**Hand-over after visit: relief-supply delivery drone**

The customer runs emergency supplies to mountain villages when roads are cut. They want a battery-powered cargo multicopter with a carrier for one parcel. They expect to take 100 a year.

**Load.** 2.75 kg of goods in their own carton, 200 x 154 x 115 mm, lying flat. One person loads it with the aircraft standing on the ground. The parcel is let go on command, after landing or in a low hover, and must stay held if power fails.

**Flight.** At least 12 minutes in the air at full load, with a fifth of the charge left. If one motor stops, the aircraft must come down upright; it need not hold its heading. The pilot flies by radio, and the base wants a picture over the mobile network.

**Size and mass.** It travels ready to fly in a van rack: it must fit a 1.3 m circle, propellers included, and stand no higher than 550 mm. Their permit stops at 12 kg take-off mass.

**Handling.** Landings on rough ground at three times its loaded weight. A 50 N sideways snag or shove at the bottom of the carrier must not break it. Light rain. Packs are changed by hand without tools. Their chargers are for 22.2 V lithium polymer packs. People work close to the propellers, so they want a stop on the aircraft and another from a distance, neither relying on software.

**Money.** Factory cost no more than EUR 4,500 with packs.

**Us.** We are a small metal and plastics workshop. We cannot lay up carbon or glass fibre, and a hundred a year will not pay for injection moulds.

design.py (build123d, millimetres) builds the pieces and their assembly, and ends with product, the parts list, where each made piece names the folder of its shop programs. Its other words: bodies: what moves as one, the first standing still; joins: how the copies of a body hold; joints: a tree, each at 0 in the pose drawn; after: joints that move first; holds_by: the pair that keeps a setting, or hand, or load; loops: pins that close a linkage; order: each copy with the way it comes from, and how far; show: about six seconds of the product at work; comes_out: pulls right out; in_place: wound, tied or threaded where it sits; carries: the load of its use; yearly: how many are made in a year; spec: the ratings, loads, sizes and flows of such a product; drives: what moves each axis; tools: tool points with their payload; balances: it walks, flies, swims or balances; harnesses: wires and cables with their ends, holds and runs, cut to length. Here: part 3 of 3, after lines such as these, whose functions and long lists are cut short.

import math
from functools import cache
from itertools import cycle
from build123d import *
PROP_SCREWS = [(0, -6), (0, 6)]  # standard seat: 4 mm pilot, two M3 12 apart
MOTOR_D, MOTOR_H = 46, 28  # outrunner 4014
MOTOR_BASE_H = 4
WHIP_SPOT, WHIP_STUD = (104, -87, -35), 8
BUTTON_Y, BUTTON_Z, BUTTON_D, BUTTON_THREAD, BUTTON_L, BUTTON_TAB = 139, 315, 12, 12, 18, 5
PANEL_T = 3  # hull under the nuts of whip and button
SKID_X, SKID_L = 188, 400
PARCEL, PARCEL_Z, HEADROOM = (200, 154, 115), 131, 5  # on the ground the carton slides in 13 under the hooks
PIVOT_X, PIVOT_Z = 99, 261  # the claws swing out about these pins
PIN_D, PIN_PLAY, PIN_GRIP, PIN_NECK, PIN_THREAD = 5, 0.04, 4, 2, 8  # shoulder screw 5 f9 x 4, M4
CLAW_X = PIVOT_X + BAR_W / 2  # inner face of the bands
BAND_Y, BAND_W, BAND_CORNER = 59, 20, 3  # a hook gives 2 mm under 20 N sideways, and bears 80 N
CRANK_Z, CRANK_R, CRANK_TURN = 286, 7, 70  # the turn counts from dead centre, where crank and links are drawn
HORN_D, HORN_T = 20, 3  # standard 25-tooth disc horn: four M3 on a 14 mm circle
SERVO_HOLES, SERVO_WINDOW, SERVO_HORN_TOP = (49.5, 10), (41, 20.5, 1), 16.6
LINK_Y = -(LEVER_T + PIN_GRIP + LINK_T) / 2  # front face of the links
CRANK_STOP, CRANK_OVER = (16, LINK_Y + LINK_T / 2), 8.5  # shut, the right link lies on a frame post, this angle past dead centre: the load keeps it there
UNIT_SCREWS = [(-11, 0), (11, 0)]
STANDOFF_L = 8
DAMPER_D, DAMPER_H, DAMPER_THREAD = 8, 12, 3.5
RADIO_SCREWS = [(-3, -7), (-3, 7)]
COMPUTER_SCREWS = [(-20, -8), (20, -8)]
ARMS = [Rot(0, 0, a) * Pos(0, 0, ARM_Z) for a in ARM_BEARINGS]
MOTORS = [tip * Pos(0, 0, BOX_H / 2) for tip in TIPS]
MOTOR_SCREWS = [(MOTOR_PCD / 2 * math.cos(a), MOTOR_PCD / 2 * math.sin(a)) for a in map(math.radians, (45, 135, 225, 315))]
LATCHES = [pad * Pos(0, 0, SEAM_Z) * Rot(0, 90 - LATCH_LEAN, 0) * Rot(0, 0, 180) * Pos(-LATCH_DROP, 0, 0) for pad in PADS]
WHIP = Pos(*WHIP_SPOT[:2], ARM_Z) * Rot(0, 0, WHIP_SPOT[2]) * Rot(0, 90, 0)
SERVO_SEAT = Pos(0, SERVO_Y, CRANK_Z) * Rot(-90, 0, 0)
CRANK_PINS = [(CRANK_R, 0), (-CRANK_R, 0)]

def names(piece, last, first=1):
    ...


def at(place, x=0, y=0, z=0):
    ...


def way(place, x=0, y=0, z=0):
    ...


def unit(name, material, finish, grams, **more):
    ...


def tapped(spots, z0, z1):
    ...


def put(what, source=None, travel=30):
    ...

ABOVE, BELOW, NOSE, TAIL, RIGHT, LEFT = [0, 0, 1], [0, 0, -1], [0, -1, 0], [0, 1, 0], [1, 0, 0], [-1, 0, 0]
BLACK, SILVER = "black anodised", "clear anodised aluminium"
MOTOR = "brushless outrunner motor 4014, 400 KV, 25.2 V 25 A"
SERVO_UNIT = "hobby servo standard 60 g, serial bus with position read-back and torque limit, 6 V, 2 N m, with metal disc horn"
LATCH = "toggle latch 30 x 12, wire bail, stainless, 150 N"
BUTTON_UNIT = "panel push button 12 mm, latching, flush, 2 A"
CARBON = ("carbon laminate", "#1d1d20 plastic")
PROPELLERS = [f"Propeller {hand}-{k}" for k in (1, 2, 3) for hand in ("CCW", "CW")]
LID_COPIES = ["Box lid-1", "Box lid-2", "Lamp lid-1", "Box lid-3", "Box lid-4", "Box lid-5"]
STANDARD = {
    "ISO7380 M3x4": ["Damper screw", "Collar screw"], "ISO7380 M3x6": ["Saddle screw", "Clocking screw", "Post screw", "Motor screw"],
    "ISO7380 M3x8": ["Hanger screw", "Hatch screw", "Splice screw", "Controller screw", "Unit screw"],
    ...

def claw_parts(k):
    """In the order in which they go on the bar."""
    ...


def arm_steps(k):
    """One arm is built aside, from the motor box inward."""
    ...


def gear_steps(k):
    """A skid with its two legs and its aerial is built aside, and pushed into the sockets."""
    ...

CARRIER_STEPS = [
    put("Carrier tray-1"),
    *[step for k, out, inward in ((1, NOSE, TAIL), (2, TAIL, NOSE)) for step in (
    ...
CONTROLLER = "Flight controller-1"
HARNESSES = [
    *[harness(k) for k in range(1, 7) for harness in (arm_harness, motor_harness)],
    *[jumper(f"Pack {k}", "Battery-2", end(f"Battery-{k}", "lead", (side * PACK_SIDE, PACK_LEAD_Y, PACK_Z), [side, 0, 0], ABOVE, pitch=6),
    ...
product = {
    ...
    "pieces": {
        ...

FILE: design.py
        "Skid": unit("roll-wrapped carbon tube 16 x 14, cut and drilled by its supplier, for a skid", *CARBON, 29),
        "Pivot pin": unit("precision shoulder screw 5 x 4, M4, stainless", "stainless steel", "stainless steel", 3,
                          threads=[{"male": True, "d": 4, "pitch": 0.7, "from": [0, 0, -PIN_NECK], "to": [0, 0, -PIN_THREAD]}]),
        "Motor base": unit(MOTOR, "aluminium 7075", BLACK, 18, threads=tapped(MOTOR_SCREWS, 0, MOTOR_BASE_H)),
        "Motor stator": unit(MOTOR, "copper on silicon steel", "copper", 68),
        "Motor bearing": unit(MOTOR, "stainless steel", "stainless steel", 2),
        "Motor bell": unit(MOTOR, "aluminium and steel", BLACK, 58, threads=tapped(PROP_SCREWS, MOTOR_H, MOTOR_H - 5)),
        "Motor clip": unit(MOTOR, "stainless steel", "stainless steel", 0.1),
        "Propeller CCW": unit("carbon propeller 15 x 5, anticlockwise", "carbon laminate", "grey plastic", 22),
        "Propeller CW": unit("carbon propeller 15 x 5, clockwise", "carbon laminate", "grey plastic", 22),
        "Speed controller": unit("brushless speed controller 25.2 V 40 A, opto-coupled input, potted, on heat spreader", "aluminium", "blue plastic", 9),
        "Tail lamp": unit("LED beacon 10 mm, red, 5 V 0.5 W, with leads", "PC", "red plastic", 2),
        "Status lamp": unit("LED beacon 10 mm, blue, 5 V 0.5 W, with leads", "PC", "#7fa8e8 plastic", 2),
        "Latch base": unit(LATCH, "stainless steel", "stainless steel", 0.9),
        "Latch lever": unit(LATCH, "stainless steel", "stainless steel", 1.2),
        "Latch bail": unit(LATCH, "stainless steel", "stainless steel", 0.5),
        "Latch catch": unit("catch plate for toggle latch 30, stainless", "stainless steel", "stainless steel", 0.6),
        "Servo case": unit(SERVO_UNIT, "PA6-GF30", "black plastic", 58),
        "Servo crank": unit(SERVO_UNIT, "aluminium", BLACK, 4, threads=tapped(CRANK_PINS, SERVO_HORN_TOP, SERVO_HORN_TOP - HORN_T)),
        "Parcel": unit("corrugated carton 200 x 154 x 115", "card", "white paint", 90, prop=True),
        "Battery": unit("lithium polymer pack 6S 22.2 V 12 Ah, with protection board, thermistor and anti-spark XT90 lead", "lithium polymer", "#1c2a6b plastic", 1635),
        "Battery strap": unit("hook-and-loop strap 20 x 500", "fabric", "black fabric", 9),
        "Battery socket": unit("XT90 board socket, upright, 500 V 45 A, 90 A peak", "PA6", "yellow plastic", 7),
        "Board standoff": unit("hexagon spacer M3 x 8, tapped through", "brass", "nickel", 1.3, threads=tapped([(0, 0)], 0, STANDOFF_L)),
        "Damper": unit("silicone gel mount 8 x 12 M3, two tapped holes, 1 N/mm", "silicone", "black rubber", 1.5,
                       threads=tapped([(0, 0)], 0, DAMPER_THREAD) + tapped([(0, 0)], DAMPER_H, DAMPER_H - DAMPER_THREAD)),
        "Belly grommet": unit("rubber grommet for an 8 mm hole, 8 x 5, 1.5 mm panel", "rubber", "black rubber", 0.4),
        "Hatch grommet": unit("rubber grommet for a 16 mm hole, 16 x 12, 1.5 mm panel", "rubber", "black rubber", 0.9),
        "Radio": unit("data radio module 5 V 1 W, SMA", "aluminium", SILVER, 14, threads=tapped(RADIO_SCREWS, 0, 6)),
        "Computer": unit("companion computer with LTE modem 5 V 6 W", "aluminium", BLACK, 42, threads=tapped(COMPUTER_SCREWS, 0, 6)),
        "Camera": unit("stereo camera module USB 5 V 1 W", "aluminium", BLACK, 35, threads=tapped(UNIT_SCREWS, 0, 6)),
        "Satellite receiver": unit("GNSS receiver with compass 5 V 0.5 W, with lead", "ABS", "black plastic", 22, threads=tapped(UNIT_SCREWS, 0, 6)),
        "Rod aerial": unit("sleeve dipole aerial with RG178 lead", "ASA", "#eeeadb plastic", 9),
        "Whip aerial": unit("LTE whip aerial, M6 bulkhead, with U.FL lead", "TPU", "black plastic", 7,
                            threads=[{"male": True, "d": 6, "pitch": 0.75, "from": [0, 0, 0], "to": [0, 0, -WHIP_STUD]}]),
        "Arming button": unit(BUTTON_UNIT, "stainless steel", "stainless steel", 5.8,
                              threads=[{"male": True, "d": BUTTON_D, "pitch": 0.75, "from": [0, 0, 0], "to": [0, 0, -BUTTON_THREAD]}]),
        "Button nut": unit("panel nut M12 x 0.75", "brass", "nickel", 1.1, threads=[{"male": False, "d": BUTTON_D, "pitch": 0.75, "from": [0, 0, 0], "to": [0, 0, 3]}]),
        **{piece: {"bought": size} for size, pieces in STANDARD.items() for piece in pieces},
    },
    "bodies": {
        "airframe": ["Lower plate-1"],
        **{f"rotor {k}": [f"Motor bell-{k}", f"Motor clip-{k}", PROPELLERS[k - 1], f"Propeller cap-{k}", *names("Propeller screw", 2 * k, 2 * k - 1)] for k in range(1, 7)},
        "crank": ["Servo crank-1", *[f"Crank {part}-{k}" for part in ("bush", "washer", "screw") for k in (1, 2)]],
        **{f"claw {k}": [f"Claw bar-{k}", *sum(claw_parts(k), []), *[f"Pivot pin-{n}" for n in (2 * k - 1, 2 * k, 4 + k)],
                         *names("Pivot washer", 2 * k, 2 * k - 1)] for k in (1, 2)},
        **{f"link {k}": [f"Link-{k}"] for k in (1, 2)},
        "parcel": ["Parcel-1"],
    },
    "joins": [
        # Every screw in tapped metal is set with medium thread-locker, which is not listed pair by pair
        *[[seal, "Hull-1", "glue"] for seal in names("Arm seal", 6) + names("Jack seal", 2)],
        *[[socket, "Power board-1", "solder"] for socket in names("Battery socket", 2)],
        *[[f"Arm-{k}", f"Motor box-{k}", "glue"] for k in range(1, 7)],
        *[[f"Lead bush-{k}", f"Arm-{(k + 1) // 2}", "press"] for k in range(1, 13)],
        *[[f"Speed controller-{k}", lid, "glue"] for k, lid in enumerate(LID_COPIES, 1)],  # thermal adhesive
        ["Tail lamp-1", "Lamp lid-1", "glue"],
        *[[f"Leg-{k}", f"Leg {part}-{k}", "glue"] for k in range(1, 5) for part in ("foot", "socket")],
        *[[f"Skid {part}-{k}", f"Skid-{(k + 1) // 2}", "glue"] for k in range(1, 5) for part in ("bush", "plug", "sleeve")],
        ["Aerial holder-1", "Leg-1", "clamp"], ["Aerial holder-2", "Leg-4", "clamp"],
        *[[f"Rod aerial-{k}", f"Aerial holder-{k}", "glue"] for k in (1, 2)],
        ["Seal-1", "Hull-1", "glue"], ["Window-1", "Canopy-1", "glue"], ["Status lamp-1", "Hull-1", "glue"], ["Battery pad-1", "Hatch-1", "glue"],
        ["End pad-1", "Receiver mast-1", "glue"], ["End pad-2", "Camera bracket-1", "glue"],
        *[[strap, held, "tie"] for strap in names("Battery strap", 2) for held in ("Hatch-1", "Battery-1", "Battery-2")],
    ],
    "joints": [
        *[{"name": f"rotor {k}", "type": "hinge", "on": "airframe", "moves": f"rotor {k}", "at": at(motor, z=MOTOR_H / 2), "axis": ABOVE} for k, motor in enumerate(MOTORS, 1)],
        {"name": "release", "type": "hinge", "on": "airframe", "moves": "crank", "at": at(SERVO_SEAT, z=10), "axis": NOSE, "range": [-CRANK_OVER, CRANK_TURN]},
        *[{"name": f"link {k}", "type": "hinge", "on": "crank", "moves": f"link {k}", "at": [side * CRANK_R, LINK_Y, CRANK_Z], "axis": NOSE} for k, side in ((1, 1), (2, -1))],
        *[{"name": f"claw {k}", "type": "hinge", "on": "airframe", "moves": f"claw {k}", "at": [side * PIVOT_X, 0, PIVOT_Z], "axis": [0, -side, 0]} for k, side in ((1, 1), (2, -1))],
        {"name": "drop", "type": "slide", "on": "airframe", "moves": "parcel", "at": [0, 0, PARCEL_Z], "axis": BELOW, "range": [0, PARCEL_Z],
         "after": {"release": CRANK_TURN}, "comes_out": True, "holds_by": "load"},  # it lies on the hooks, and falls out between guides and stop bands once they open
    ],
    "loops": [{"between": [f"link {k}", f"claw {k}"], "at": [side * PIVOT_X, LINK_Y, CRANK_Z], "axis": NOSE} for k, side in ((1, 1), (2, -1))],
    "drives": [
        *[{"joint": f"rotor {k}", "by": [f"Motor base-{k}", f"Motor bell-{k}"], "rated": 0.4, "peak": 0.6, "speed": 42000} for k in range(1, 7)],
        {"joint": "release", "by": ["Servo case-1", "Servo crank-1"], "rated": 0.7, "peak": 2, "speed": 300},
    ],
    "tools": [{"on": "Carrier tray-1", "at": [0, 0, PARCEL_Z + PARCEL[2] / 2], "payload_kg": 2.75}],
    "carries": [{"on": names("Hook", 4), "newtons": 27}],
    "balances": True,
    "harnesses": HARNESSES,
    "order": [
        put("Lower plate-1"), put([*names("Clamp saddle", 12), *names("Damper", 4), *names("Board standoff", 6), *names("Frame post", 12, 9)], ABOVE),
        put([*names("Saddle screw", 24), *names("Damper screw", 4), *names("Board screw", 6), *names("Post screw", 4)], BELOW),
        {"group": "power", "steps": [put("Power board-1"), put(names("Battery socket", 2), ABOVE)]},
        put("@power", ABOVE), put(names("Board nut", 6), ABOVE),
        {"group": "hull", "steps": [
            put("Hull-1"), put(["Seal-1", *names("Jack seal", 2)], ABOVE), put("Status lamp-1", BELOW), put("Belly grommet-1", BELOW)]},
        put("@hull", BELOW, 50), put([*names("Frame post", 8), *names("Arm seal", 6)], ABOVE, 45), put(names("Leg socket", 4), BELOW), put(names("Socket screw", 8), BELOW),
        put([*names("Radio", 2), "Computer-1"], ABOVE, 50), put([*names("Radio screw", 4), *names("Computer screw", 2)], BELOW),
        put("Whip aerial-1", way(WHIP, z=1), 15), put("Whip nut-1", way(WHIP, z=-1), 6),
        {"group": "button", "steps": [put("Arming button-1")]}, put("@button", TAIL), {"put": ["Button nut-1"], "path": [[0, PANEL_T - BUTTON_L - BUTTON_TAB - 0.5, 0], [0, 0, 40]]},
        put("Controller weight-1", ABOVE), put(names("Controller washer", 4), ABOVE), put(CONTROLLER, ABOVE), put(names("Controller screw", 4), ABOVE),
        {"group": "carrier", "steps": CARRIER_STEPS}, put("@carrier", BELOW, 60), put(names("Hanger screw", 4), NOSE), put(names("Hanger screw", 8, 5), TAIL),
        *gear_steps(1), *gear_steps(2),
        *[step for k, arm in enumerate(ARMS, 1) for step in (arm_steps(k), put(f"@arm {k}", way(arm, x=1), 80))],
        put(names("Clamp cap", 12), ABOVE), put(names("Deck", 2), ABOVE), put([*names("Clocking screw", 6), *names("Clamp screw", 24)], ABOVE),
        {"group": "hatch", "steps": [
            put("Hatch-1"), put([*names("Hatch grommet", 2), "Battery pad-1"], ABOVE),
            {"group": "mast", "steps": [put("Receiver mast-1"), put("Satellite receiver-1", ABOVE), put(names("Unit screw", 2), BELOW, 12)]},
            {"group": "camera", "steps": [put("Camera bracket-1"), put("Camera-1", ABOVE), put(names("Unit screw", 4, 3), BELOW, 12)]},
            put("@mast", ABOVE), put("@camera", ABOVE), put(names("Stand screw", 4), ABOVE, 12), put(names("Stand nut", 4), BELOW),
            put("End pad-1", NOSE), put("End pad-2", TAIL), {"put": names("Battery strap", 2), "in_place": "threaded"}]},
        put("@hatch", ABOVE), put(names("Hatch screw", 12), ABOVE),
        put(PROPELLERS, ABOVE), put(names("Propeller cap", 6), ABOVE), put(names("Propeller screw", 12), ABOVE),
        put(names("Battery", 2), ABOVE, 150),  # into the opened straps
        {"group": "canopy", "steps": [
            put("Canopy-1"), put("Window-1", TAIL),
            *[step for k, latch in enumerate(LATCHES, 1) for step in (put(f"Latch catch-{k}", way(latch, z=1), 12), put(names("Catch rivet", 2 * k, 2 * k - 1), way(latch, z=1), 12))]]},
        put("@canopy", ABOVE, 150),
        *[step for k, latch in enumerate(LATCHES, 1) for step in (  # each latch is hooked on, drawn down and screwed to the hull
            {"put": [f"Latch {part}-{k}" for part in ("base", "lever", "bail")], "path": [way(latch, x=1.8), way(latch, z=20)]},
            put(names("Latch screw", 2 * k, 2 * k - 1), way(latch, z=1), 15))],
        {"put": ["Parcel-1"], "path": [[0, 0, -PARCEL_Z], [0, -SKID_L, 0]]},  # slid in on the ground and lifted between the opened hooks
    ],
    "show": [
        {"move": {f"rotor {k}": 1440 if k % 2 else -1440 for k in range(1, 7)}, "seconds": 3, "steady": True},
        {"move": {"release": CRANK_TURN}, "seconds": 0.8},
        {"move": {"drop": PARCEL_Z}, "seconds": 0.7},
        {"move": {"release": -CRANK_OVER, **{f"rotor {k}": 2160 if k % 2 else -2160 for k in range(1, 7)}}, "seconds": 1.5, "steady": True},
    ],
    "spec": {
        "grams": 7620,
        "volts": 22.2,
        "loads": [{"on": "Motor box-1", "newtons": 30, "way": ABOVE}, {"on": "Motor box-2", "newtons": 30, "way": ABOVE},  # full thrust
                  {"on": "Skid-1", "newtons": 150, "way": ABOVE}, {"on": "Hook-1", "newtons": 20, "way": BELOW},  # a loaded landing at 3 g
                  {"on": "Hook-2", "newtons": 50, "way": RIGHT, "at": [CLAW_X, BAND_Y, PARCEL_Z]}],  # a snag, or a push while loading
    },
}
